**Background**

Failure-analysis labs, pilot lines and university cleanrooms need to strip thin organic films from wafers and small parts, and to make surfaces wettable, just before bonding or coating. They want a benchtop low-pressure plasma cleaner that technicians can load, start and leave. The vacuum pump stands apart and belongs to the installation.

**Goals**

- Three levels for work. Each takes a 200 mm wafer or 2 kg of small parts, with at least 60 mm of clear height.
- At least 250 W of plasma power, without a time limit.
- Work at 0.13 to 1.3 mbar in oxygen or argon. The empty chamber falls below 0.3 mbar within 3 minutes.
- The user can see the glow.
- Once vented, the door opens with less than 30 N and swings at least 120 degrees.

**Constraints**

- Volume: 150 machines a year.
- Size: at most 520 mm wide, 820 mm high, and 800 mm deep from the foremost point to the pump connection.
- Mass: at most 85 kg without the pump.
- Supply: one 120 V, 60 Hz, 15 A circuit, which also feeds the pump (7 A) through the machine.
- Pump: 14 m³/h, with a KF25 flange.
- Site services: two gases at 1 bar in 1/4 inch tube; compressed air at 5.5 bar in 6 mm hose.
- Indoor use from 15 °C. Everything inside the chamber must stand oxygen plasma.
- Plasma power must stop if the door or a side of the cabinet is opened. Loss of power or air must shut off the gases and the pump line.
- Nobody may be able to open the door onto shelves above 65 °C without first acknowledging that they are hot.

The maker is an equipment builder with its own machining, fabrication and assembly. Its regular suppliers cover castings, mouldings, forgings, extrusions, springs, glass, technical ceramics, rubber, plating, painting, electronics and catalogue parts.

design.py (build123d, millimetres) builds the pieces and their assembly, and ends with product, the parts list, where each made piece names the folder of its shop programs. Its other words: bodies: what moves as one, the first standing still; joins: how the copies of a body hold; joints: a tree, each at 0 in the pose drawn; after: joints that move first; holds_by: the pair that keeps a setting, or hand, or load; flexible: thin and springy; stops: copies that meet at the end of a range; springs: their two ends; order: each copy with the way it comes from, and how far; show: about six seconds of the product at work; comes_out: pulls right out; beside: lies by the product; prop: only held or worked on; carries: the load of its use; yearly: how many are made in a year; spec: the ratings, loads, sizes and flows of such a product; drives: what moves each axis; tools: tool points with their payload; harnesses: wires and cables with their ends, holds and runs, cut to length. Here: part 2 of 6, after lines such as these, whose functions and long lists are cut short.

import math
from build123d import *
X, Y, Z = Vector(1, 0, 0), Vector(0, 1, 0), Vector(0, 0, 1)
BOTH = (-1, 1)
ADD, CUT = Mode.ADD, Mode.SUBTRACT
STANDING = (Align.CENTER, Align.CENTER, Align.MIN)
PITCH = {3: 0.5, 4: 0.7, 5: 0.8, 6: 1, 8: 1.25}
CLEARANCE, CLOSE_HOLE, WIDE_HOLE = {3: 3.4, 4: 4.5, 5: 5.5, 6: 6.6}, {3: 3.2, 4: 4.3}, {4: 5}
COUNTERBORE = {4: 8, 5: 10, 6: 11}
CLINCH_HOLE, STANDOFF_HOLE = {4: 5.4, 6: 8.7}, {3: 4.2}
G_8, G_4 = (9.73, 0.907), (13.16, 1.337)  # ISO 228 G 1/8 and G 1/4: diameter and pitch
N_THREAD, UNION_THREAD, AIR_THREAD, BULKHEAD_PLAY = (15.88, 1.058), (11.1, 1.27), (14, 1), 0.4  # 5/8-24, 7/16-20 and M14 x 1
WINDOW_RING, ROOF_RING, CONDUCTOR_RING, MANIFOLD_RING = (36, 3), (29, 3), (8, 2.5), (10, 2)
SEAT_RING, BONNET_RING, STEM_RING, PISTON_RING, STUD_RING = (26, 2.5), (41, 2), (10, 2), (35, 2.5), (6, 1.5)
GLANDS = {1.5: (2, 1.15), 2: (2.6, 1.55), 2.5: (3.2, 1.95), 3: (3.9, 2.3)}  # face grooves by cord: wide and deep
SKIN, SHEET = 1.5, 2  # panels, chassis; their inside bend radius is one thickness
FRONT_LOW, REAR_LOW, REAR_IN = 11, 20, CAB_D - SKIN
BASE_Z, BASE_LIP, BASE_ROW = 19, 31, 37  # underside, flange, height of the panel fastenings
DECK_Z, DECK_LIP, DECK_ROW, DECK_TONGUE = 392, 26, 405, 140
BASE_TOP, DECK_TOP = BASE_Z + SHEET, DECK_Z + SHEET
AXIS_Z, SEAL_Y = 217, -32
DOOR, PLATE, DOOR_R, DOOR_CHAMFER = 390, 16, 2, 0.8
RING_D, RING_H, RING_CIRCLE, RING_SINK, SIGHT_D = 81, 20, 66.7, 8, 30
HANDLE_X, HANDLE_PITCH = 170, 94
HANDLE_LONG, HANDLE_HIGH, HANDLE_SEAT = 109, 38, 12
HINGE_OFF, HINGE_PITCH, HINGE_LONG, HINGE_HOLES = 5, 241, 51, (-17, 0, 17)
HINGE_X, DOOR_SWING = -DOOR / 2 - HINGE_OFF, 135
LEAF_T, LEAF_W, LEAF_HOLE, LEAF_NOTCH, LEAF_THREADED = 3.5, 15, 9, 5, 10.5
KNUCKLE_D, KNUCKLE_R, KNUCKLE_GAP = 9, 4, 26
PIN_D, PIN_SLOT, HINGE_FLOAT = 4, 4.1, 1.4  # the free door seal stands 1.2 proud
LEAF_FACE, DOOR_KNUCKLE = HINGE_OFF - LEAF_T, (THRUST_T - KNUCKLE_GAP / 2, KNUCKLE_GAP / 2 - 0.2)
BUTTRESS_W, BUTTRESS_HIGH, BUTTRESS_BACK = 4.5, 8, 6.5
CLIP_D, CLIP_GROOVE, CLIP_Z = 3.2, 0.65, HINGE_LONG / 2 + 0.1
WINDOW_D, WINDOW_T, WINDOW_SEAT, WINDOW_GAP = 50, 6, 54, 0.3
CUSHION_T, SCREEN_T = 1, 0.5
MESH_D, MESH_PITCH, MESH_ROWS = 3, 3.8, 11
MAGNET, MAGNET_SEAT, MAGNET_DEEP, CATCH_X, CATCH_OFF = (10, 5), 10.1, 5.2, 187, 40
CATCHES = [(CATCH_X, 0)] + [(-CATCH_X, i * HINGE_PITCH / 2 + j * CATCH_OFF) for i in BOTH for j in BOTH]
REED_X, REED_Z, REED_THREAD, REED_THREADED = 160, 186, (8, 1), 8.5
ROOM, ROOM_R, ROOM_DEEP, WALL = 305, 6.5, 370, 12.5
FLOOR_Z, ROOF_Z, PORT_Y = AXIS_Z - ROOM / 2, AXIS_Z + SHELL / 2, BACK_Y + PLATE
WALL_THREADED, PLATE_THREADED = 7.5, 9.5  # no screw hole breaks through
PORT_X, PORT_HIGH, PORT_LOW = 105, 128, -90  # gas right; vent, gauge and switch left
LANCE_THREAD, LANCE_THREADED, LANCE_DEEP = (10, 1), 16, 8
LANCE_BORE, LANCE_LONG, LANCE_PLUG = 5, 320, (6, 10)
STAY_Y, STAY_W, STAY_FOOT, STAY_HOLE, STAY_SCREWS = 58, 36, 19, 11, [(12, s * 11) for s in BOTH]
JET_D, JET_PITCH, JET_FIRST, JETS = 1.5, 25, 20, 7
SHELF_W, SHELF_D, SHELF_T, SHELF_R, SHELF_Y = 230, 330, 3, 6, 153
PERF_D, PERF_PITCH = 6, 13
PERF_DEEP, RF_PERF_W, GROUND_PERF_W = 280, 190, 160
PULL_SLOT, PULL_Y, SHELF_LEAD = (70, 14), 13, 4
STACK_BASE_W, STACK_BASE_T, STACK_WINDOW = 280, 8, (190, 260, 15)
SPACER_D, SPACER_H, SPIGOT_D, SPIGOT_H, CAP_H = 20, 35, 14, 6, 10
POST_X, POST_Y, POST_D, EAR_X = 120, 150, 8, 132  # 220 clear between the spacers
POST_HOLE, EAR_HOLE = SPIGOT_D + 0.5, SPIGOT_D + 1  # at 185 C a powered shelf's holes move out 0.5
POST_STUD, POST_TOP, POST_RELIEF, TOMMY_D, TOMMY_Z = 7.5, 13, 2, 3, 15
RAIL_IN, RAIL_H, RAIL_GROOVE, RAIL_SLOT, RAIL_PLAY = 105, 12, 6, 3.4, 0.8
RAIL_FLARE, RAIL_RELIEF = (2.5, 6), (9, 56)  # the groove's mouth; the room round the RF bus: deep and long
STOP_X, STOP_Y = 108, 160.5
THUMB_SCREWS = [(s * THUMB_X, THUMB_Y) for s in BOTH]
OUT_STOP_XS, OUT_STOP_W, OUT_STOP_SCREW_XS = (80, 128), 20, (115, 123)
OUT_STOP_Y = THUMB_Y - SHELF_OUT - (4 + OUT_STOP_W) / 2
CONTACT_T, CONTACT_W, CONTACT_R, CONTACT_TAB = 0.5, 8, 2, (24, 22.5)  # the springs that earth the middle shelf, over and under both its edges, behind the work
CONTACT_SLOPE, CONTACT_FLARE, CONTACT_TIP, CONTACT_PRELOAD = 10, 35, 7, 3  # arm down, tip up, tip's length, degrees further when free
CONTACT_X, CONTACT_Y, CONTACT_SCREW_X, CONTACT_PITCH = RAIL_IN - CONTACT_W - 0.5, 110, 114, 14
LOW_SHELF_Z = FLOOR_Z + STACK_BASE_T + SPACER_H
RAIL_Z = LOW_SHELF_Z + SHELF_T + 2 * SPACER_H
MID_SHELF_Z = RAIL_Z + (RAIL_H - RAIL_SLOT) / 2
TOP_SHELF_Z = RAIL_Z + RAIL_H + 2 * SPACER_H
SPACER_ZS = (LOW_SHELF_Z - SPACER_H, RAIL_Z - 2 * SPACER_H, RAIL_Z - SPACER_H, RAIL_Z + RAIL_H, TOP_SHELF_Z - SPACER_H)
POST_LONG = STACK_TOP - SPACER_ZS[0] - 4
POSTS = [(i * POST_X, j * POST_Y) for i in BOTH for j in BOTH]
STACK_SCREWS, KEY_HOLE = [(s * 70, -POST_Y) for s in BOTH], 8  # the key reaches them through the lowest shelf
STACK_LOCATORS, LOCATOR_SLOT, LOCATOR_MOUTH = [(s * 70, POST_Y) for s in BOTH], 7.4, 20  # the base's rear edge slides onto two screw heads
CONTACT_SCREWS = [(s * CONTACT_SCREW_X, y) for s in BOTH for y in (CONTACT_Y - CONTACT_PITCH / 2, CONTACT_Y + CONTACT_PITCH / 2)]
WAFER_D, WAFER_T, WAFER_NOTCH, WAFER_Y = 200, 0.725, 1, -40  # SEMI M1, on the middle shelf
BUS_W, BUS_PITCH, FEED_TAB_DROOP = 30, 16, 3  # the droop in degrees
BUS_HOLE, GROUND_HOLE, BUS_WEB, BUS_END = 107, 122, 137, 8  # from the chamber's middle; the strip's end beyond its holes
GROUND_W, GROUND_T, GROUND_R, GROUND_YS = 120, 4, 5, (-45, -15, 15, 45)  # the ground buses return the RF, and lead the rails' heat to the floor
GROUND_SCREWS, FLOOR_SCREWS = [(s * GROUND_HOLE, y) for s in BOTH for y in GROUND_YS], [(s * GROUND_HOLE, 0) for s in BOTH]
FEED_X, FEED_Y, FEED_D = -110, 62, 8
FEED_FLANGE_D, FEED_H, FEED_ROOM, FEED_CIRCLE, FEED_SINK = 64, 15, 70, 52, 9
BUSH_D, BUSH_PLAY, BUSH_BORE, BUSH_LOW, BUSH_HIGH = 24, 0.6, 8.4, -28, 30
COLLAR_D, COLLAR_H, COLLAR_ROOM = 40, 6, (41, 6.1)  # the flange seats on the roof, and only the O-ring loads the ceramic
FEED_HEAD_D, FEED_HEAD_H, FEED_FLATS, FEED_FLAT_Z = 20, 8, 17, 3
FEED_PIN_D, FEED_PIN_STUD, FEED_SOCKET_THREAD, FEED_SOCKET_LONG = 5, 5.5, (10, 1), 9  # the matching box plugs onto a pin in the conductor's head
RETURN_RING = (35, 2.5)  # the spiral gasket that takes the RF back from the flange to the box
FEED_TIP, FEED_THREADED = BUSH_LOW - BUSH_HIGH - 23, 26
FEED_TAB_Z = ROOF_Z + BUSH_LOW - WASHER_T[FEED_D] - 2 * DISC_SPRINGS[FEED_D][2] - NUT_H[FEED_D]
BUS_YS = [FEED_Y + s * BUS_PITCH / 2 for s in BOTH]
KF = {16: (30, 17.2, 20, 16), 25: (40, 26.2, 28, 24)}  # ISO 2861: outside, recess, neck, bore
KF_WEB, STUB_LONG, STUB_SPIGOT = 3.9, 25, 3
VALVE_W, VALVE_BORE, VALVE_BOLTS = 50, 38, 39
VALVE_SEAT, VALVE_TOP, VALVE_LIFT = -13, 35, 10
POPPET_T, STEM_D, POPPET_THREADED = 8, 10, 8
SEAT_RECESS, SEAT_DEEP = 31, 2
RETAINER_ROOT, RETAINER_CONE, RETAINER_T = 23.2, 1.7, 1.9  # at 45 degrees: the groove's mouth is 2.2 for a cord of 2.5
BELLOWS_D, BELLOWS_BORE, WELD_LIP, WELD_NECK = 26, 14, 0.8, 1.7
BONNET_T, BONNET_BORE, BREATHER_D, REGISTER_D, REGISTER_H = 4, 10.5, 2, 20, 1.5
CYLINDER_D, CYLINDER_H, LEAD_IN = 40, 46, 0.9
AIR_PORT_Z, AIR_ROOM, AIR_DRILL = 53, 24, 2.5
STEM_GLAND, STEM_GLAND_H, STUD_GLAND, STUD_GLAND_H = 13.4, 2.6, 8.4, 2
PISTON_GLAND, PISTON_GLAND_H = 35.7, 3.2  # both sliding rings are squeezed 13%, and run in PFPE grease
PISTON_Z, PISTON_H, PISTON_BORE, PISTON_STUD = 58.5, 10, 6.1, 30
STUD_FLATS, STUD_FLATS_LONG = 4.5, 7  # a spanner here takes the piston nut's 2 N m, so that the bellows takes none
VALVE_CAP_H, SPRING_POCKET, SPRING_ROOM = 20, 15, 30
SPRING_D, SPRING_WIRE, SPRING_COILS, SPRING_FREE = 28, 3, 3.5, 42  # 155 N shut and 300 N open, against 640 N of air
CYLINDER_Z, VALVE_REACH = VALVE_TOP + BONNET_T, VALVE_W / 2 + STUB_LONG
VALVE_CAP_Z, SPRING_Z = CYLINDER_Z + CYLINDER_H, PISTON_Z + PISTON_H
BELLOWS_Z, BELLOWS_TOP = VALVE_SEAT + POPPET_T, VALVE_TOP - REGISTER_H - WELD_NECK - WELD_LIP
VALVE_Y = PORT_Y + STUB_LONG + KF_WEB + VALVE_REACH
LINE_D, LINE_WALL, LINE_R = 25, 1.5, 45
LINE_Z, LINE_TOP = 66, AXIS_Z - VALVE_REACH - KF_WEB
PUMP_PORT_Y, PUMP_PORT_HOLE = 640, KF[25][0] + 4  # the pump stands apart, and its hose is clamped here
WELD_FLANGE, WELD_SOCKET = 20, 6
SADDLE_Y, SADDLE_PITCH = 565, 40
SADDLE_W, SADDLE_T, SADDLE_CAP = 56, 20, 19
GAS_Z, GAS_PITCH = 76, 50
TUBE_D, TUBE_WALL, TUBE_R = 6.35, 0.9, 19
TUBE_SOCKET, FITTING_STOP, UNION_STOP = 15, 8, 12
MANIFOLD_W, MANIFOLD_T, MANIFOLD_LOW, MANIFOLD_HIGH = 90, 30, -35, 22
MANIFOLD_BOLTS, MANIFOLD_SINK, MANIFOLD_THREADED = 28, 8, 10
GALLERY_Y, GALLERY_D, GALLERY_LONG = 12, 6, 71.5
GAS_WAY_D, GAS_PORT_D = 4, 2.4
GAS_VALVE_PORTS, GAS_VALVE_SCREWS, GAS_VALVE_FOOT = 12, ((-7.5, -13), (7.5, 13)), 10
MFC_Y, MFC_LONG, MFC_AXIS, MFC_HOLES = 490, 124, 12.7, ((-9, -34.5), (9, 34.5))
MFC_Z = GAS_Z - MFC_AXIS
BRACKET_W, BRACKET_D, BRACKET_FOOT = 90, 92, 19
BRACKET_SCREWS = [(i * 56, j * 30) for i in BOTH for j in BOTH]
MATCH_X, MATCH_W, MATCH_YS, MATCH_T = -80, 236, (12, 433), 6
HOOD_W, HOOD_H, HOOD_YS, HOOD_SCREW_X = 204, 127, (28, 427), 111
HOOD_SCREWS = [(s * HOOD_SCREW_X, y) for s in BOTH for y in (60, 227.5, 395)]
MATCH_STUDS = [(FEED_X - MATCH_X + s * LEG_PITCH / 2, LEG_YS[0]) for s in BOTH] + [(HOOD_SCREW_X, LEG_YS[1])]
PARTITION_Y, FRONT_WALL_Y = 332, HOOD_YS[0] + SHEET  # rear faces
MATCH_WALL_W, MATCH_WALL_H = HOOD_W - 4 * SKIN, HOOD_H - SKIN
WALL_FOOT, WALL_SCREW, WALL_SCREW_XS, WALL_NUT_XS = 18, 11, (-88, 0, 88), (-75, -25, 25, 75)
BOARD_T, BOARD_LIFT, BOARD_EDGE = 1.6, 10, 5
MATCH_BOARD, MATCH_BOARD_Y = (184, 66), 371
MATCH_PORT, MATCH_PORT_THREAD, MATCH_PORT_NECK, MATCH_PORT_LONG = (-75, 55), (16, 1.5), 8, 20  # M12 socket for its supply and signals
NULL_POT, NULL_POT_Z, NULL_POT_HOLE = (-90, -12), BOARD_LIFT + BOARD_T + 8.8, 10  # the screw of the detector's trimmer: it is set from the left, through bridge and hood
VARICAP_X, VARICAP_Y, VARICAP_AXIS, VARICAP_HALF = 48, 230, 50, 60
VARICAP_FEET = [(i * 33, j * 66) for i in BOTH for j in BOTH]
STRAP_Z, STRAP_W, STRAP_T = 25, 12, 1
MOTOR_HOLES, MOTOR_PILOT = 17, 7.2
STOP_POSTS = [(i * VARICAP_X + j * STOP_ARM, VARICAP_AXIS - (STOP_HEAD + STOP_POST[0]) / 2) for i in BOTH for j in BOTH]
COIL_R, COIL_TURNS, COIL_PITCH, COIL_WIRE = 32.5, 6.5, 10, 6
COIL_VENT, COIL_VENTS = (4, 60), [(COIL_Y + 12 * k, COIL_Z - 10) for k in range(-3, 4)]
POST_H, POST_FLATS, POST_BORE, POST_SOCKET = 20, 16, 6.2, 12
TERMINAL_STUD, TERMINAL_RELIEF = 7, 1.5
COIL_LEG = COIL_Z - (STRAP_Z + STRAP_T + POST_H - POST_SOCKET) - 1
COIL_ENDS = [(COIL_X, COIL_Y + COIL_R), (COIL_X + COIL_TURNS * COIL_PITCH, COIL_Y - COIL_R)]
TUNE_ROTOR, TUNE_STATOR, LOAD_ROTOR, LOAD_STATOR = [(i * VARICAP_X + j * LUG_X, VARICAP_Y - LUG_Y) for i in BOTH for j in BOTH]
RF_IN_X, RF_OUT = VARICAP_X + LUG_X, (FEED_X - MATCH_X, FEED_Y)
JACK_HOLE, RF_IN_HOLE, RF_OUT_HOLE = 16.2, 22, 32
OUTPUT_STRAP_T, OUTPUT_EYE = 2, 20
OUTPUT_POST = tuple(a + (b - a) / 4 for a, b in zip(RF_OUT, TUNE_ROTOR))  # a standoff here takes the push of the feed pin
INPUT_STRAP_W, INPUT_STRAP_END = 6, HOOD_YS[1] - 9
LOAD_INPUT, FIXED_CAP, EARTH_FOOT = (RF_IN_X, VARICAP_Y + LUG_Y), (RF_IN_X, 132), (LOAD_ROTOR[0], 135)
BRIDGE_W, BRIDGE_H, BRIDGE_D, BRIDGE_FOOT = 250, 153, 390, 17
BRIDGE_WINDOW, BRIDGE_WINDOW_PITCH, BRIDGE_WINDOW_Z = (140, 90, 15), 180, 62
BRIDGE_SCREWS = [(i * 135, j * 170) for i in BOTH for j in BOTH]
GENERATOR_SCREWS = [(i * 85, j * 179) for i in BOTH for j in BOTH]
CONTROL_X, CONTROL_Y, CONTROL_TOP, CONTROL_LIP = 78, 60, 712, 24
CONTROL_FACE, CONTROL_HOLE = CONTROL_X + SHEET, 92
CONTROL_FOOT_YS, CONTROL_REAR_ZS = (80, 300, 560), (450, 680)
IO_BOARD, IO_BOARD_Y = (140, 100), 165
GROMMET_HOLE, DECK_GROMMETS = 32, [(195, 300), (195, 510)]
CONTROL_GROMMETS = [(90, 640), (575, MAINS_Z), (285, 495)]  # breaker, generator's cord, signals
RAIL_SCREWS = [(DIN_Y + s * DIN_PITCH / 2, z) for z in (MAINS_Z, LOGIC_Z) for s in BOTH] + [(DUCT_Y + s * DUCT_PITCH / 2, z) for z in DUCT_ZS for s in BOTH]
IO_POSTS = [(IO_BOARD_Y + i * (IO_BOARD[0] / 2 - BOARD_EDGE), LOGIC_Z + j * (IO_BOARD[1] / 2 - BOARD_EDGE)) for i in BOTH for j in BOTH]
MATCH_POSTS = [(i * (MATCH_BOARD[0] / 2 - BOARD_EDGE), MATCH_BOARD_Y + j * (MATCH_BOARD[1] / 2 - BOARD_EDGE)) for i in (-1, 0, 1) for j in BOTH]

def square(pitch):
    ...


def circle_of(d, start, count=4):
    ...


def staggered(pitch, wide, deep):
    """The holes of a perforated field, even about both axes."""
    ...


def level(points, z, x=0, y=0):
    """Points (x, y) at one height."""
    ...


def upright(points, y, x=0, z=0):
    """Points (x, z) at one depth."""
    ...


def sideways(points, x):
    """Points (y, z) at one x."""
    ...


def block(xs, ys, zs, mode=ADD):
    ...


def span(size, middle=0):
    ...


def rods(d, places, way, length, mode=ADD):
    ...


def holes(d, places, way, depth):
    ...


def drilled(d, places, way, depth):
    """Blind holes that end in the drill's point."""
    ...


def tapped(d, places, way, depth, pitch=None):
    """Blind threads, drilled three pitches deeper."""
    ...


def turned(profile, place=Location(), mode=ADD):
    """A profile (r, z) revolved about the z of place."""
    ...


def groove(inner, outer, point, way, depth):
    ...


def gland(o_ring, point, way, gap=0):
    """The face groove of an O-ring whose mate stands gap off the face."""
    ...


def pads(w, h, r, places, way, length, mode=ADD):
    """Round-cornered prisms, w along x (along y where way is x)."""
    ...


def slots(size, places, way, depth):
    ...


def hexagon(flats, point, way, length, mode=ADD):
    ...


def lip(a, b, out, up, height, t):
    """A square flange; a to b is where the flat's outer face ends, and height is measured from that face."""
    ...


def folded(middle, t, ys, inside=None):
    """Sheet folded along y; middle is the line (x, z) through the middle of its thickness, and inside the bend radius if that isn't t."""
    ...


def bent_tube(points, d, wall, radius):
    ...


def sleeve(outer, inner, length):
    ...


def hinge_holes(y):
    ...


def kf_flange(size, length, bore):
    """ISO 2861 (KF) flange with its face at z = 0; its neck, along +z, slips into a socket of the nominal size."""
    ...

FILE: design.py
# ---------------------------------------------------------------- door

def make_door():  # y = 0 is the outer face
    with BuildPart() as door:
        with BuildSketch(Plane.XZ):
            RectangleRounded(DOOR, DOOR, DOOR_R)
        extrude(amount=-PLATE)
        chamfer(door.faces().sort_by(Axis.Y)[0].edges(), DOOR_CHAMFER)
        holes(SIGHT_D, [(0, 0, 0)], Y, PLATE)
        gland(WINDOW_RING, (0, 0, 0), Y, WINDOW_GAP)
        tapped(6, upright(circle_of(RING_CIRCLE, 45) + [(HANDLE_X, z) for z in span(HANDLE_PITCH)], 0), Y, PLATE_THREADED)
        tapped(4, hinge_holes(PLATE - LEAF_HOLE), X, LEAF_THREADED)
        holes(MAGNET_SEAT, upright([(REED_X, REED_Z)] + CATCHES, PLATE), -Y, MAGNET_DEEP)  # magnets for the door switch and the catch
    return door.part


def make_viewport_ring():
    with BuildPart() as ring:
        Cylinder(RING_D / 2, RING_H, align=STANDING)
        holes(SIGHT_D, [(0, 0, 0)], Z, RING_H)
        chamfer(ring.faces().sort_by(Axis.Z)[-1].edges(), DOOR_CHAMFER)
        holes(WINDOW_SEAT, [(0, 0, 0)], Z, WINDOW_GAP + WINDOW_T + CUSHION_T + SCREEN_T)
        with Locations(*level(circle_of(RING_CIRCLE, 45), RING_H)):
            CounterBoreHole(CLEARANCE[6] / 2, COUNTERBORE[6] / 2, RING_SINK)
    return ring.part


def make_window():
    with BuildPart() as pane:
        Cylinder(WINDOW_D / 2, WINDOW_T, align=STANDING)
    return pane.part


def make_window_cushion():  # a cup that centres the glass and keeps it off the metal
    sight, pane, r, skirt = SIGHT_D / 2 + 2, WINDOW_D / 2 + 0.5, WINDOW_SEAT / 2 - 0.1, 1 - WINDOW_T
    with BuildPart() as cup:
        turned([(sight, 0), (pane, 0), (pane, skirt), (r, skirt), (r, CUSHION_T), (sight, CUSHION_T)])
    return cup.part


def make_window_screen():  # keeps RF in
    with BuildPart() as screen:
        with BuildSketch():
            Circle(WINDOW_SEAT / 2 - 0.2)
            with Locations(*(p for p in HexLocations(MESH_PITCH / 2, MESH_ROWS, MESH_ROWS).local_locations if p.position.length < SIGHT_D / 2)):
                Circle(MESH_D / 2, mode=CUT)
        extrude(amount=SCREEN_T)
    return screen.part


def leaf(way, notches):
    """A hinge leaf that lies toward way in y, notched for its mate's knuckles; the pin is the z axis."""
    side, edge = way * KNUCKLE_D / 2, way * LEAF_W
    with BuildSketch() as section:
        RectangleRounded(KNUCKLE_D, KNUCKLE_D, KNUCKLE_R)
        Polygon(*[(0, 0), (HINGE_OFF, 0), (HINGE_OFF, edge), (LEAF_FACE, edge), (LEAF_FACE, side), (0, side)][::way], align=None)
    extrude(section.sketch, HINGE_LONG / 2, both=True)
    for zs in notches:
        block(span(2 * HINGE_OFF), span(2 * LEAF_NOTCH), zs, CUT)
    holes(CLOSE_HOLE[4], [(LEAF_FACE, way * LEAF_HOLE, z) for z in HINGE_HOLES], X, LEAF_T)


def on_stop(x):
    """A point of the plane in which the door leaf's face lies when the door is wide open."""
    swing = math.radians(DOOR_SWING)
    return x, (x * math.cos(swing) - LEAF_FACE) / math.sin(swing)


def make_flange_leaf():
    with BuildPart() as half:
        leaf(1, [span(KNUCKLE_GAP)])
        with BuildSketch(*(Plane.XY.offset(z) for z in span(HINGE_LONG - BUTTRESS_W))):  # buttresses stop the door
            Polygon((-KNUCKLE_D / 2, 0), (LEAF_FACE, 0), (LEAF_FACE, LEAF_W), (BUTTRESS_BACK - BUTTRESS_HIGH, LEAF_W), (-BUTTRESS_HIGH, LEAF_W - BUTTRESS_BACK),
                    on_stop(-BUTTRESS_HIGH), on_stop(-KNUCKLE_D / 2), align=None)
        extrude(amount=BUTTRESS_W / 2, both=True)
        # the pin floats, so that the door settles flat on its seal
        slots((PIN_SLOT, PIN_SLOT + HINGE_FLOAT), [(0, -HINGE_FLOAT / 2, -HINGE_LONG / 2)], Z, HINGE_LONG)
    return half.part


def make_door_leaf():
    with BuildPart() as half:
        leaf(-1, zip(span(HINGE_LONG), DOOR_KNUCKLE))
        holes(PIN_SLOT, [(0, 0, -HINGE_LONG / 2)], Z, HINGE_LONG)
    return half.part


def make_hinge_pin():  # drawn rod; each groove takes a DIN 6799 clip
    with BuildPart() as pin:
        Cylinder(PIN_D / 2, HINGE_LONG + 5)
        chamfer(pin.edges().filter_by(GeomType.CIRCLE), 0.3)
        for s in BOTH:
            groove(CLIP_D, PIN_D, (0, 0, s * CLIP_Z), Z * s, CLIP_GROOVE)
    return pin.part


def make_handle():  # x along it, z out of the door
    half, grip = HANDLE_LONG / 2, 38
    with BuildPart() as handle:
        with BuildSketch(Plane.XZ) as side:
            Polygon((-half, 0), (-grip, 0), (-grip, 22), (-grip + 5, 30), (grip - 5, 30), (grip, 22), (grip, 0), (half, 0),
                    (half - 1, 16), (grip, HANDLE_HIGH), (-grip, HANDLE_HIGH), (1 - half, 16), align=None)
            fillet(side.vertices().filter_by(lambda v: v.Y > 1), 4)
        extrude(amount=11, both=True)
        with BuildSketch(Plane.YZ) as end:
            Polygon((-10.5, 0), (10.5, 0), (8.5, HANDLE_HIGH + 1), (-8.5, HANDLE_HIGH + 1), align=None)
        extrude(amount=half, both=True, mode=Mode.INTERSECT)
        fillet([e for f in handle.faces() if abs(f.normal_at().Y) > 0.9 for e in f.edges() if e.center().Z > 1], 1.5)
        pads(HANDLE_LONG, 22, 7, [(0, 0, 0)], Z, HANDLE_HIGH + 1, Mode.INTERSECT)
        holes(6.5, [(x, 0, 0) for x in span(HANDLE_PITCH)], Z, HANDLE_HIGH)
        holes(10.5, [(x, 0, HANDLE_SEAT) for x in span(HANDLE_PITCH)], Z, HANDLE_HIGH)
    return handle.part


# ---------------------------------------------------------------- electrodes and feedthrough

def make_stack_base():
    with BuildPart() as plate:
        with BuildSketch():
            RectangleRounded(STACK_BASE_W, SHELF_D, SHELF_R)
            RectangleRounded(*STACK_WINDOW, mode=CUT)
            with Locations(*STACK_LOCATORS):
                Circle(LOCATOR_SLOT / 2, mode=CUT)
                Polygon((-LOCATOR_SLOT / 2, 0), (LOCATOR_SLOT / 2, 0), *((s * LOCATOR_MOUTH / 2, SHELF_D / 2 - POST_Y) for s in (1, -1)), align=None, mode=CUT)
        extrude(amount=STACK_BASE_T)
        holes(6, level(POSTS, 0), Z, STACK_BASE_T)
        holes(CLEARANCE[4], level(STACK_SCREWS + FLOOR_SCREWS, 0), Z, STACK_BASE_T)
        holes(4, level(GROUND_SCREWS, 0), Z, STACK_BASE_T)
    return plate.part


def stud_end(d, shoulder, length, relief):
    """The profile of a thread with its relief, from a shoulder to the axis; length is negative toward -z."""
    r, root, way = d / 2, d / 2 - 0.7 * PITCH[d], math.copysign(1, length)
    neck, tip = shoulder + way * relief, shoulder + length
    return [(root, shoulder), (root, neck), (r, neck), (r, tip - way * (r - root)), (root, tip), (0, tip)]


def make_stack_post():  # M6 at both ends; z = 0 bears on the stack base
    with BuildPart() as post:
        turned([*stud_end(6, 0, -POST_STUD, POST_RELIEF)[::-1], (POST_D / 2, 0), (POST_D / 2, POST_LONG), *stud_end(6, POST_LONG, POST_TOP, POST_RELIEF)])
        holes(TOMMY_D, [(POST_D / 2, 0, TOMMY_Z)], -X, POST_D)  # for the bar that tightens it
    return post.part


def insulator(height, spigot):
    """A ceramic bead whose recess takes the spigot of the one below, so that no shelf sees the post."""
    bore, r, recess, neck = POST_D / 2 + 0.3, SPACER_D / 2, SPIGOT_D / 2 + 0.25, SPIGOT_D / 2
    top = [(neck, height), (neck, height + spigot), (bore, height + spigot)] if spigot else [(bore, height)]
    with BuildPart() as bead:
        turned([(recess, 0), (r - 0.5, 0), (r, 0.5), (r, height - 0.5), (r - 0.5, height), *top, (bore, SPIGOT_H + 0.5), (recess, SPIGOT_H + 0.5)])
    return bead.part


def make_shelf_spacer():
    return insulator(SPACER_H, SPIGOT_H)


def make_spacer_cap():
    return insulator(CAP_H, 0)


def make_rf_shelf():  # ears at its corners reach the posts
    with BuildPart() as shelf:
        with BuildSketch():
            Rectangle(SHELF_W, SHELF_D)
            with GridLocations(0, 2 * POST_Y, 1, 2):
                RectangleRounded(2 * EAR_X, SHELF_D - 2 * POST_Y, SHELF_R)
            with Locations(*staggered(PERF_PITCH, RF_PERF_W, PERF_DEEP)):
                Circle(PERF_D / 2, mode=CUT)
            with Locations(*POSTS):
                Circle(EAR_HOLE / 2, mode=CUT)
            with Locations(*STACK_SCREWS):
                Circle(KEY_HOLE / 2, mode=CUT)
            with Locations(*((-BUS_HOLE, y - SHELF_Y) for y in BUS_YS)):
                Circle(CLEARANCE[4] / 2, mode=CUT)
        extrude(amount=SHELF_T)
    return shelf.part


def make_ground_shelf():  # its rear corners lead it into the grooves, and come home on the stop screws
    half, front = RAIL_IN + RAIL_GROOVE - RAIL_PLAY, -SHELF_D / 2
    rear = STOP_X + STOP_Y - 1.5 * math.sqrt(2) - half + SHELF_LEAD
    with BuildPart() as shelf:
        with BuildSketch() as outline:
            with Locations((0, (front + rear) / 2)):
                Rectangle(2 * half, rear - front)
            fillet(outline.vertices().group_by(Axis.Y)[0], 2)
            chamfer(outline.vertices().group_by(Axis.Y)[-1], SHELF_LEAD)
            with Locations(*staggered(PERF_PITCH, GROUND_PERF_W, PERF_DEEP)):
                Circle(PERF_D / 2, mode=CUT)
            with Locations((0, front + PULL_Y)):  # finger pull
                SlotOverall(*PULL_SLOT, mode=CUT)
        extrude(amount=SHELF_T)
        holes(4, level(THUMB_SCREWS, 0), Z, SHELF_T)
    return shelf.part


def make_wafer():  # the work; its notch faces the door
    with BuildPart() as wafer:
        with BuildSketch():
            Circle(WAFER_D / 2)
            with Locations((0, WAFER_NOTCH - WAFER_D / 2)):
                Rectangle(3 * WAFER_NOTCH, 3 * WAFER_NOTCH, rotation=45, align=Align.MAX, mode=CUT)
        extrude(amount=WAFER_T)
    return wafer.part


def make_shelf_rail():  # x = 0 on the posts, z = 0 in the middle of the groove; turned over, it serves the left side
    inner, outer, front, slot = RAIL_IN - POST_X, EAR_X - POST_X, -SHELF_D / 2, RAIL_SLOT / 2
    flank = [(SHELF_D / 2, slot), (front + RAIL_FLARE[1], slot), (front, slot + RAIL_FLARE[0])]
    with BuildPart() as rail:
        block((inner, outer), span(SHELF_D), span(RAIL_H))
        with BuildSketch(Plane.YZ.offset(inner)):
            Polygon(*flank, *((y, -z) for y, z in flank[::-1]), align=None)
        extrude(amount=RAIL_GROOVE, mode=CUT)
        pads(2 * RAIL_RELIEF[0], RAIL_RELIEF[1], SHELF_R, [(outer, FEED_Y - SHELF_Y, -RAIL_H / 2)], Z, RAIL_H, CUT)
        for d, points in ((POST_HOLE, POSTS[2:]), (CLEARANCE[3], CONTACT_SCREWS[2:]), (3, [(STOP_X, STOP_Y), *((x, OUT_STOP_Y) for x in OUT_STOP_SCREW_XS)])):
            holes(d, level(points, -RAIL_H / 2, -POST_X), Z, RAIL_H)
        tapped(4, [(outer, y, 0) for y in GROUND_YS], -X, WALL_THREADED)
    return rail.part


def make_out_stop():  # under a rail's front end, in the way of a thumb screw's tip; x is measured from the chamber's middle
    with BuildPart() as stop:
        pads(OUT_STOP_XS[1] - OUT_STOP_XS[0], OUT_STOP_W, 2, [(sum(OUT_STOP_XS) / 2, 0, 0)], Z, SHELF_T)
        holes(CLEARANCE[3], [(x, 0, 0) for x in OUT_STOP_SCREW_XS], Z, SHELF_T)
    return stop.part


def make_shelf_contact():  # z = 0 lies on the rail; two arms along x press on the shelf, and their tips lead it in
    slope, flare, middle = math.radians(CONTACT_SLOPE), math.radians(CONTACT_FLARE), CONTACT_T / 2
    centre = MID_SHELF_Z + SHELF_T - RAIL_Z - RAIL_H + CONTACT_T + CONTACT_R
    knee_z = centre - (CONTACT_R + middle) * math.cos((flare - slope) / 2) / math.cos((flare + slope) / 2)
    root_x = CONTACT_TAB[0] / 2 + CONTACT_R
    knee_x = root_x + (middle - knee_z) / math.tan(slope)
    arm = [(root_x, middle), (knee_x, knee_z), (knee_x + CONTACT_TIP * math.cos(flare), knee_z + CONTACT_TIP * math.sin(flare))]
    with BuildPart() as spring:
        folded([(-x, z) for x, z in arm[::-1]] + arm, CONTACT_T, (0, CONTACT_W), CONTACT_R)
        pads(*CONTACT_TAB, 2, [(0, CONTACT_TAB[1] / 2, 0)], Z, CONTACT_T)
        holes(CLEARANCE[3], [(x, CONTACT_SCREW_X - CONTACT_X, 0) for x in span(CONTACT_PITCH)], Z, CONTACT_T)
    return spring.part


def bus(height):
    """A C of strip left of the shelves, height overall; x is measured from the chamber's middle."""
    low, high, tip = SHEET / 2, height - SHEET / 2, BUS_HOLE - BUS_END
    folded([(-tip, low), (-BUS_WEB, low), (-BUS_WEB, high), (-tip, high)], SHEET, span(BUS_W))
    holes(CLEARANCE[4], [(-BUS_HOLE, y, 0) for y in span(BUS_PITCH)], Z, SHEET)


def make_rf_bus():
    height = TOP_SHELF_Z - LOW_SHELF_Z - SHELF_T
    with BuildPart() as strip:
        bus(height)
        holes(CLEARANCE[4], [(-BUS_HOLE, y, height) for y in span(BUS_PITCH)], -Z, SHEET)
    return strip.part


def make_feed_strap():  # its tab is bent down to pass 1 under the upper feed nut, and the lower nut draws it up
    height = FEED_TAB_Z - TOP_SHELF_Z - SHELF_T
    with BuildPart() as strip:
        bus(height)
        pads(FEED_D + 0.6, BUS_W + FEED_D + 0.6, 5, [(FEED_X, BUS_W / 2, height)], -Z, SHEET, CUT)  # slides onto the conductor
    return strip.part


def make_ground_bus():  # an angle from the stack base up to a rail's outer face; its wide holes let the ceramic set the rail's place
    height, web = RAIL_Z + RAIL_H - SPACER_ZS[0], EAR_X + GROUND_T / 2
    with BuildPart() as plate:
        folded([(GROUND_HOLE - BUS_END, GROUND_T / 2), (web, GROUND_T / 2), (web, height + GROUND_T)], GROUND_T, span(GROUND_W), GROUND_R)
        holes(WIDE_HOLE[4], level(GROUND_SCREWS[4:] + FLOOR_SCREWS[1:], 0), Z, GROUND_T)
        holes(WIDE_HOLE[4], [(EAR_X, y, height - RAIL_H / 2) for y in GROUND_YS], X, GROUND_T)
    return plate.part


def make_feed_insulator():  # z = 0 lies on the roof; the conductor's O-ring lies in the recess at the top
    bore, r, collar, edge = BUSH_BORE / 2, (BUSH_D - BUSH_PLAY) / 2, COLLAR_D / 2, 0.5
    wide, deep = GLANDS[CONDUCTOR_RING[1]]
    with BuildPart() as bush:
        turned([(bore, BUSH_LOW), (r - 1, BUSH_LOW), (r, BUSH_LOW + 1), (r, 0), (collar - edge, 0), (collar, edge), (collar, COLLAR_H - edge), (collar - edge, COLLAR_H),
                (r, COLLAR_H), (r, BUSH_HIGH - 1), (r - 1, BUSH_HIGH), (bore, BUSH_HIGH)])
        holes(CONDUCTOR_RING[0] + 2 * wide, [(0, 0, BUSH_HIGH)], -Z, deep)
    return bush.part


def make_feed_flange():  # holds the insulator on its seal, and is the RF return from the roof
    with BuildPart() as flange:
        Cylinder(FEED_FLANGE_D / 2, FEED_H, align=STANDING)
        chamfer(flange.edges().filter_by(GeomType.CIRCLE), 0.5)
        holes(BUSH_D + 0.4, [(0, 0, 0)], Z, FEED_H)
        holes(COLLAR_ROOM[0], [(0, 0, 0)], Z, COLLAR_ROOM[1])
        with Locations(*level(circle_of(FEED_CIRCLE, 45), FEED_H)):
            CounterBoreHole(CLEARANCE[4] / 2, COUNTERBORE[4] / 2, FEED_SINK)
        gland(RETURN_RING, (0, 0, FEED_H), -Z)
    return flange.part


def make_feed_conductor():  # z = 0 under the head; M8 below, M4 in the head
    head, rim, r = FEED_HEAD_H, FEED_HEAD_D / 2, FEED_D / 2
    with BuildPart() as stud:
        turned([(0, FEED_TIP), (r - 0.8, FEED_TIP), (r, FEED_TIP + 0.8), (r, 0), (rim, 0), (rim, head - 1), (rim - 1, head), (0, head)])
        tapped(4, [(0, 0, head)], -Z, 6.5)
        for s in BOTH:  # spanner flats
            block((s * FEED_FLATS / 2, s * rim), span(FEED_HEAD_D), (FEED_FLAT_Z, head), CUT)
    return stud.part


# ---------------------------------------------------------------- vacuum valve and foreline

def valve_block(low, high):
    pads(VALVE_W, VALVE_W, 3, [(0, 0, low)], Z, high - low)


def make_valve_body():
    half = VALVE_W / 2
    with BuildPart() as body:
        valve_block(-half, VALVE_TOP)
        holes(VALVE_BORE, [(0, 0, VALVE_SEAT)], Z, VALVE_TOP - VALVE_SEAT)
        for way in (Y, Z):  # chamber port, pump port
            holes(KF[25][3], [way * -half], way, half)
            holes(KF[25][2], [way * -half], way, STUB_SPIGOT)
        gland(BONNET_RING, (0, 0, VALVE_TOP), -Z)
        tapped(4, level(square(VALVE_BOLTS), VALVE_TOP), -Z, 12)
    return body.part


def weld_lip(face, way):
    """The profile of a thin rim for a bellows' end, from its root to its face, which looks along way in z."""
    r, neck, back = BELLOWS_D / 2, BELLOWS_D / 2 - 1.5, face - way * WELD_LIP
    return [(neck, back - way * WELD_NECK), (neck, back), (r, back), (r, face)]


def make_valve_poppet():  # z = 0 lies on the seat; M6 at the top
    r, rim, back, shoulder = STEM_D / 2 - 0.04, VALVE_BORE / 2 - 1.5, POPPET_T - WELD_LIP - WELD_NECK, PISTON_Z - VALVE_SEAT
    tip = shoulder + PISTON_STUD
    with BuildPart() as poppet:
        turned([(0, 0), (rim, 0), (rim, back - 1.5), (rim - 1.5, back), *weld_lip(POPPET_T, 1), (r, POPPET_T), (r, shoulder - 1.5),
                (r - 0.5, shoulder), (3, shoulder), (3, tip - 0.7), (2.3, tip), (0, tip)])
        holes(SEAT_RECESS, [(0, 0, 0)], Z, SEAT_DEEP)
        tapped(4, [(0, 0, SEAT_DEEP)], Z, POPPET_THREADED)
        for s in BOTH:
            block((s * STUD_FLATS / 2, s * r), span(STEM_D), (tip - STUD_FLATS_LONG, tip), CUT)
    return poppet.part


def make_seal_retainer():  # z = 0 lies in the poppet; its cone makes a half dovetail, so that the seat seal lifts with the poppet
    bore, root, rim = CLOSE_HOLE[4] / 2, RETAINER_ROOT / 2, RETAINER_ROOT / 2 + RETAINER_CONE
    with BuildPart() as disc:
        turned([(bore, 0), (root, 0), (rim, RETAINER_CONE), (rim, RETAINER_T), (bore, RETAINER_T)])
    return disc.part


def make_valve_bellows():  # drawn without its folds
    return sleeve(BELLOWS_D, BELLOWS_BORE, BELLOWS_TOP - BELLOWS_Z)


def make_valve_bonnet():  # its two spigots line the cylinder up with the seat
    lower, upper, face, top = VALVE_BORE / 2 - 0.05, REGISTER_D / 2 - 0.05, BELLOWS_TOP - VALVE_TOP, BONNET_T + REGISTER_H
    with BuildPart() as plate:
        valve_block(0, BONNET_T)
        turned([(0, face), *weld_lip(face, -1)[::-1], (lower - 0.4, -REGISTER_H), (lower, 0.4 - REGISTER_H), (lower, 0),
                (upper, BONNET_T), (upper, top - 0.4), (upper - 0.4, top), (0, top)])
        holes(BONNET_BORE, [(0, 0, face)], Z, top - face)
        holes(CLEARANCE[4], level(square(VALVE_BOLTS), 0), Z, BONNET_T)
        holes(BREATHER_D, [(0, 0, BONNET_T / 2)], X, VALVE_W / 2)  # the bellows breathes here
    return plate.part


def make_valve_cylinder():
    floor, port, r = PISTON_Z - 0.5 - CYLINDER_Z, AIR_PORT_Z - CYLINDER_Z, CYLINDER_D / 2
    with BuildPart() as cylinder:
        valve_block(0, CYLINDER_H)
        turned([(0, floor), (r, floor), (r, CYLINDER_H - LEAD_IN / math.tan(math.radians(30))), (r + LEAD_IN, CYLINDER_H), (0, CYLINDER_H)], mode=CUT)
        holes(AIR_ROOM, [(0, 0, floor)], -Z, floor - port + 2)
        for d, depth in ((REGISTER_D, REGISTER_H + 0.1), (STEM_GLAND, REGISTER_H + STEM_GLAND_H), (STEM_D, port)):
            holes(d, [(0, 0, 0)], Z, depth)
        tapped(5, [(0, VALVE_W / 2, port)], -Y, 6.5)
        holes(AIR_DRILL, [(0, VALVE_W / 2, port)], -Y, 15)
        holes(CLEARANCE[4], level(square(VALVE_BOLTS), 0), Z, CYLINDER_H)
    return cylinder.part


def make_valve_piston():
    with BuildPart() as piston:
        Cylinder(CYLINDER_D / 2 - 0.05, PISTON_H, align=STANDING)
        chamfer(piston.edges().filter_by(GeomType.CIRCLE), 0.5)
        groove(PISTON_GLAND, CYLINDER_D, (0, 0, (PISTON_H - PISTON_GLAND_H) / 2), Z, PISTON_GLAND_H)
        holes(PISTON_BORE, [(0, 0, 0)], Z, PISTON_H)
        holes(STUD_GLAND, [(0, 0, PISTON_H)], -Z, STUD_GLAND_H)
    return piston.part


def make_valve_spring():  # drawn as the room that its coils fill
    return sleeve(SPRING_D, SPRING_D - 2 * SPRING_WIRE, VALVE_CAP_Z + SPRING_POCKET - SPRING_Z)


def make_valve_cap():
    stop = VALVE_CAP_Z - SPRING_Z - VALVE_LIFT  # the spigot ends the piston's stroke
    with BuildPart() as cap:
        valve_block(0, VALVE_CAP_H)
        rods(CYLINDER_D - 0.1, [(0, 0, 0)], -Z, stop)
        chamfer(cap.faces().sort_by(Axis.Z)[0].edges(), 0.5)
        holes(SPRING_ROOM, [(0, 0, -stop)], Z, stop + SPRING_POCKET)
        holes(AIR_DRILL, [(0, 0, 0)], Z, VALVE_CAP_H)
        holes(CLEARANCE[4], level(square(VALVE_BOLTS), 0), Z, VALVE_CAP_H)
    return cap.part


FORELINE = [(0, 0, LINE_TOP - WELD_FLANGE + WELD_SOCKET - LINE_Z), (0, 0, 0), (0, PUMP_PORT_Y - WELD_FLANGE + WELD_SOCKET - VALVE_Y, 0)]


def make_foreline():  # the origin is where its two axes cross
    return bent_tube(FORELINE, LINE_D, LINE_WALL, LINE_R)


def make_foreline_flange():  # KF25, socket weld
    with BuildPart() as flange:
        kf_flange(25, WELD_FLANGE, LINE_D - 2 * LINE_WALL)
        holes(LINE_D + 0.1, [(0, 0, WELD_FLANGE)], -Z, WELD_SOCKET)
    return flange.part


def saddle(low, high):
    with BuildPart() as half:
        block(span(SADDLE_W), span(SADDLE_T), (low, high))
        holes(LINE_D, [(0, -SADDLE_T / 2, 0)], Y, SADDLE_T)
        holes(CLEARANCE[4], [(x, 0, low) for x in span(SADDLE_PITCH)], Z, high - low)
    return half.part


def make_pipe_saddle():
    return saddle(BASE_TOP - LINE_Z, -0.5)


def make_saddle_cap():
    return saddle(0.5, SADDLE_CAP)

# ---------------------------------------------------------------- gas

def make_gas_manifold():  # the origin is its outlet, on the chamber's back
    middle, mouth = MANIFOLD_T / 2, (MANIFOLD_W / 2, GALLERY_Y, 0)
    with BuildPart() as manifold:
        block(span(MANIFOLD_W), (0, MANIFOLD_T), (MANIFOLD_LOW, MANIFOLD_HIGH))
        drilled(GALLERY_D, [mouth], -X, GALLERY_LONG)
        tapped(G_8[0], [mouth], -X, MANIFOLD_THREADED, G_8[1])
        holes(GAS_WAY_D, [(0, 0, 0)], Y, GALLERY_Y)
        gland(MANIFOLD_RING, (0, 0, 0), Y)
        for x in span(GAS_PITCH):
            holes(GAS_PORT_D, [(x, MANIFOLD_T, 0)], -Y, MANIFOLD_T - GALLERY_Y)
            holes(GAS_PORT_D, [(x, MANIFOLD_T, -GAS_VALVE_PORTS)], -Y, middle)
            drilled(GAS_WAY_D, [(x, middle, MANIFOLD_LOW)], Z, -MANIFOLD_LOW - GAS_VALVE_PORTS + 2)
            tapped(G_8[0], [(x, middle, MANIFOLD_LOW)], Z, MANIFOLD_THREADED, G_8[1])
            tapped(3, upright(GAS_VALVE_SCREWS, MANIFOLD_T, x, -GAS_VALVE_PORTS / 2), -Y, 7)
        holes(CLEARANCE[5], [(0, 0, z) for z in span(MANIFOLD_BOLTS)], Y, MANIFOLD_T)
        holes(COUNTERBORE[5], [(0, MANIFOLD_T, z) for z in span(MANIFOLD_BOLTS)], -Y, MANIFOLD_SINK)
    return manifold.part


def make_gas_lance():  # M10 x 1 at z = 0, plugged M6 at the tip; the jets lie in the front half, and a lock nut keeps them facing -x
    with BuildPart() as lance:
        Cylinder(LANCE_THREAD[0] / 2, LANCE_LONG, align=STANDING)
        chamfer(lance.edges().filter_by(GeomType.CIRCLE), 0.7)
        holes(LANCE_BORE, [(0, 0, 0)], Z, LANCE_LONG)
        holes(LANCE_PLUG[0], [(0, 0, LANCE_LONG)], -Z, LANCE_PLUG[1])
        holes(JET_D, [(0, 0, LANCE_LONG - JET_FIRST - JET_PITCH * k) for k in range(JETS)], -X, LANCE_THREAD[0] / 2)
    return lance.part


def make_lance_stay():  # takes a knock on the lance's front end; z = 0 lies on the roof, and x points to the door
    drop = ROOM / 2 - PORT_HIGH
    with BuildPart() as stay:
        folded([(STAY_FOOT, SHEET / 2), (0, SHEET / 2), (0, drop + STAY_HOLE)], SHEET, span(STAY_W))
        holes(STAY_HOLE, [(-SHEET / 2, 0, drop)], X, SHEET)
        holes(CLEARANCE[4], level(STAY_SCREWS, 0), Z, SHEET)
    return stay.part


GAS_RISER = [(0, 0, AXIS_Z + PORT_HIGH + MANIFOLD_LOW - FITTING_STOP - GAS_Z), (0, 0, 0), (0, MFC_Y - MFC_LONG / 2 + TUBE_SOCKET - PORT_Y - MANIFOLD_T / 2, 0)]


def make_gas_riser():  # the origin is where its two axes cross
    return bent_tube(GAS_RISER, TUBE_D, TUBE_WALL, TUBE_R)


INLET_TUBE_Y = MFC_Y + MFC_LONG / 2 - TUBE_SOCKET


def make_gas_inlet_tube():
    return sleeve(TUBE_D, TUBE_D - 2 * TUBE_WALL, REAR_IN - UNION_STOP - INLET_TUBE_Y)


def hat(width, height, foot, t, ys):
    """A hat section on z = 0: width and height outside, and feet that reach foot beyond it."""
    x, top, tip = (width - t) / 2, height - t / 2, width / 2 + foot
    folded([(-tip, t / 2), (-x, t / 2), (-x, top), (x, top), (x, t / 2), (tip, t / 2)], t, ys)


def make_gas_bracket():
    height = MFC_Z - BASE_TOP
    with BuildPart() as bracket:
        hat(BRACKET_W, height, BRACKET_FOOT, SHEET, span(BRACKET_D))
        holes(WIDE_HOLE[4], level(BRACKET_SCREWS, 0), Z, SHEET)
        holes(CLEARANCE[4], [p for x in span(GAS_PITCH) for p in level(MFC_HOLES, height, x)], -Z, SHEET)
    return bracket.part


# ---------------------------------------------------------------- matching network

VARICAP_SCREWS = [(s * VARICAP_X + x, VARICAP_Y + y) for s in BOTH for x, y in VARICAP_FEET]
WALL_SCREWS = [(x, y - WALL_SCREW) for y in (PARTITION_Y, HOOD_YS[1], FRONT_WALL_Y) for x in WALL_SCREW_XS]
WALL_NUTS = [(x, y) for y in (PARTITION_Y - WALL_SCREW, HOOD_YS[1] - WALL_SCREW, HOOD_YS[0] + WALL_SCREW) for x in WALL_NUT_XS]


def make_match_base():  # z = 0 is its top
    with BuildPart() as plate:
        pads(MATCH_W, MATCH_YS[1] - MATCH_YS[0], 4, [(0, sum(MATCH_YS) / 2, 0)], -Z, MATCH_T)
        holes(RF_OUT_HOLE, level([RF_OUT], 0), -Z, MATCH_T)
        holes(CLEARANCE[4], level(MATCH_STUDS, 0), -Z, MATCH_T)
        holes(4, level(HOOD_SCREWS + VARICAP_SCREWS + WALL_SCREWS + COIL_ENDS + [OUTPUT_POST, FIXED_CAP, EARTH_FOOT], 0), -Z, MATCH_T)
        holes(3, level(MATCH_POSTS, 0), -Z, MATCH_T)
    return plate.part


def make_match_hood():
    with BuildPart() as hood:
        hat(HOOD_W, HOOD_H, (MATCH_W - HOOD_W) / 2, SKIN, HOOD_YS)
        holes(CLEARANCE[4], level(HOOD_SCREWS, 0) + level(WALL_NUTS, MATCH_WALL_H), Z, SKIN)
        slots(COIL_VENT, sideways(COIL_VENTS, -HOOD_W / 2), X, HOOD_W)
        holes(WIDE_HOLE[4], level(MATCH_STUDS[2:], 0), Z, SKIN)
        holes(NULL_POT_HOLE, [(-HOOD_W / 2, MATCH_BOARD_Y + NULL_POT[1], NULL_POT_Z)], X, SKIN)
    return hood.part


def match_wall(top=-1):
    """An upright wall with its rear face at y = 0, a foot toward the front, and a flange for the hood toward top in y."""
    x, back = MATCH_WALL_W / 2, -SHEET * (top > 0)
    block((-x, x), (-WALL_FOOT, -2 * SHEET), (0, SHEET))
    lip((-x, -2 * SHEET, 0), (x, -2 * SHEET, 0), Y, Z, MATCH_WALL_H - 2 * SHEET, SHEET)
    lip((-x, back, MATCH_WALL_H - 2 * SHEET), (x, back, MATCH_WALL_H - 2 * SHEET), Z, Y * top, WALL_FOOT, SHEET)
    holes(CLEARANCE[4], [(u, -WALL_SCREW, 0) for u in WALL_SCREW_XS], Z, MATCH_WALL_H)  # the key reaches the foot's screws through the flange
    holes(CLINCH_HOLE[4], [(u, back + top * WALL_SCREW, MATCH_WALL_H) for u in WALL_NUT_XS], -Z, SHEET)


def make_match_front_wall():
    with BuildPart() as wall:
        match_wall(top=1)
        holes(WIDE_HOLE[4], level(MATCH_STUDS[:2], 0, y=-FRONT_WALL_Y), Z, SHEET)
    return wall.part


def make_match_partition():
    with BuildPart() as wall:
        match_wall()
        holes(MOTOR_PILOT, [(s * VARICAP_X, 0, VARICAP_AXIS) for s in BOTH], -Y, SHEET)
        holes(CLEARANCE[3], [(x, 0, VARICAP_AXIS) for s in BOTH for x in span(MOTOR_HOLES, s * VARICAP_X)], -Y, SHEET)
        holes(RF_IN_HOLE, [(RF_IN_X, 0, STRAP_Z)], -Y, SHEET)
        holes(CLOSE_HOLE[3], upright(STOP_POSTS, 0), -Y, SHEET)
    return wall.part


def make_match_end_wall():
    with BuildPart() as wall:
        match_wall()
        holes(JACK_HOLE, upright([(RF_IN_X, STRAP_Z), MATCH_PORT], 0), -Y, SHEET)  # N jack and M12 socket
    return wall.part


def make_match_coil():  # 1.8 microhenry, which tunes the unlit electrodes from 100 pF up; the axis is z, both legs point to -y
    with BuildPart() as coil:
        with BuildLine():
            helix = Helix(COIL_PITCH, COIL_TURNS * COIL_PITCH, COIL_R)
        with BuildSketch(Plane(origin=helix @ 0, z_dir=helix % 0)):
            Circle(COIL_WIRE / 2)
        sweep(is_frenet=True)
        extrude(coil.faces().filter_by(GeomType.PLANE), COIL_LEG, dir=-Y)
    return coil.part


def make_coil_terminal():  # hexagon bar: M4 stud below, set screw from +y
    flat = POST_FLATS / 2 - 0.3
    with BuildPart() as post:
        hexagon(POST_FLATS, (0, 0, 0), Z, POST_H)
        turned([(0, 0), (flat, 0), (flat + 2, 2), (flat + 2, POST_H - 2), (flat, POST_H), (0, POST_H)], mode=Mode.INTERSECT)
        turned([(0, 0), *stud_end(4, 0, -TERMINAL_STUD, TERMINAL_RELIEF)])
        drilled(POST_BORE, [(0, 0, POST_H)], -Z, POST_SOCKET)
        holes(4, [(0, 0, POST_H - POST_SOCKET / 2)], Y, POST_FLATS / 2)
    return post.part


def flat_strap(*eyes, t=STRAP_T):
    """Copper strip from the first eye, which is its origin, to the last."""
    points = [Vector(p) - Vector(eyes[0]) for p in eyes]
    with BuildPart() as strap:
        with BuildSketch():
            SlotCenterPoint(points[-1] / 2, points[-1], STRAP_W)
            with Locations(*points):
                Circle(CLEARANCE[4] / 2, mode=CUT)
        extrude(amount=t)
    return strap.part


def make_load_strap():
    return flat_strap(LOAD_STATOR, FIXED_CAP, COIL_ENDS[1])


def make_tune_strap():
    return flat_strap(TUNE_STATOR, COIL_ENDS[0])


def make_output_strap():  # its wide eye carries the feed socket
    with BuildPart() as strap:
        add(flat_strap(RF_OUT, OUTPUT_POST, TUNE_ROTOR, t=OUTPUT_STRAP_T))
        Cylinder(OUTPUT_EYE / 2, OUTPUT_STRAP_T, align=STANDING)
        holes(FEED_SOCKET_THREAD[0] + BULKHEAD_PLAY, [(0, 0, 0)], Z, OUTPUT_STRAP_T)
    return strap.part


def make_input_strap():  # passes through the current transformer, and is soldered on the N jack's pin
    with BuildPart() as strap:
        with BuildSketch():
            Circle(STRAP_W / 2)
            Rectangle(INPUT_STRAP_W, INPUT_STRAP_END - LOAD_INPUT[1], align=(Align.CENTER, Align.MIN))
            Circle(CLEARANCE[4] / 2, mode=CUT)
        extrude(amount=STRAP_T)
    return strap.part


def make_earth_strap():  # from the base plate up to the load capacitor's rotor
    run = LOAD_ROTOR[1] - EARTH_FOOT[1]
    with BuildPart() as strap:
        folded([(-6, STRAP_T / 2), (run / 2, STRAP_T / 2), (run / 2, STRAP_Z + STRAP_T / 2), (run + 6, STRAP_Z + STRAP_T / 2)], STRAP_T, span(STRAP_W))
        holes(CLEARANCE[4], [(0, 0, 0), (run, 0, STRAP_Z)], Z, STRAP_T)
    return strap.part


def board(size, columns):
    with BuildPart() as card:
        with BuildSketch():
            RectangleRounded(*size, 2)
            with GridLocations((size[0] - 2 * BOARD_EDGE) / (columns - 1), size[1] - 2 * BOARD_EDGE, columns, 2):
                Circle(CLOSE_HOLE[3] / 2, mode=CUT)
        extrude(amount=BOARD_T)
    return card.part


def make_match_board():  # phase and magnitude detectors, two motor drivers
    return board(MATCH_BOARD, 3)


# ---------------------------------------------------------------- generator bridge and controls

def make_generator_bridge():
    with BuildPart() as bridge:
        hat(BRIDGE_W, BRIDGE_H, BRIDGE_FOOT, SHEET, span(BRIDGE_D))
        pads(*BRIDGE_WINDOW, [(-BRIDGE_W / 2, y, BRIDGE_WINDOW_Z) for y in span(BRIDGE_WINDOW_PITCH)], X, BRIDGE_W, CUT)
        holes(WIDE_HOLE[4], level(BRIDGE_SCREWS, 0), Z, SHEET)
        holes(CLINCH_HOLE[4], level(GENERATOR_SCREWS, BRIDGE_H), -Z, SHEET)
    return bridge.part


def make_control_plate():  # x = 0 is its back
    front, rear, low = CONTROL_Y + 2 * SHEET, REAR_IN - 2 * SHEET, DECK_TOP + 2 * SHEET
    with BuildPart() as plate:
        block((0, SHEET), (front, rear), (low, CONTROL_TOP))
        lip((0, front + 1, low), (0, rear - 1, low), -Z, X, CONTROL_LIP, SHEET)
        lip((0, front, low + 1), (0, front, CONTROL_TOP), -Y, X, CONTROL_LIP, SHEET)
        lip((0, rear, DECK_Z + DECK_LIP + 4), (0, rear, CONTROL_TOP), Y, X, CONTROL_LIP, SHEET)
        holes(WIDE_HOLE[4], [(CONTROL_HOLE - CONTROL_X, y, DECK_TOP) for y in CONTROL_FOOT_YS], Z, SHEET)
        holes(CLINCH_HOLE[4], [(CONTROL_HOLE - CONTROL_X, REAR_IN, z) for z in CONTROL_REAR_ZS], -Y, SHEET)
        holes(CLINCH_HOLE[4], sideways(RAIL_SCREWS, 0), X, SHEET)
        holes(STANDOFF_HOLE[3], sideways(IO_POSTS, 0), X, SHEET)
        holes(GROMMET_HOLE, sideways(CONTROL_GROMMETS, 0), X, SHEET)
    return plate.part


def make_interface_board():  # 24 V distribution, coil drivers, interlock chain
    return board(IO_BOARD, 2)


# ---------------------------------------------------------------- bought units
# Those on a panel have z = 0 on its face and z pointing out of it.

def make_rubber_foot():  # M6 stud
    with BuildPart() as foot:
        turned([(0, -BASE_Z), (15, -BASE_Z), (16.5, 1.5 - BASE_Z), (19, 0), (3, 0), (3, 10), (0, 10)])
    return foot.part
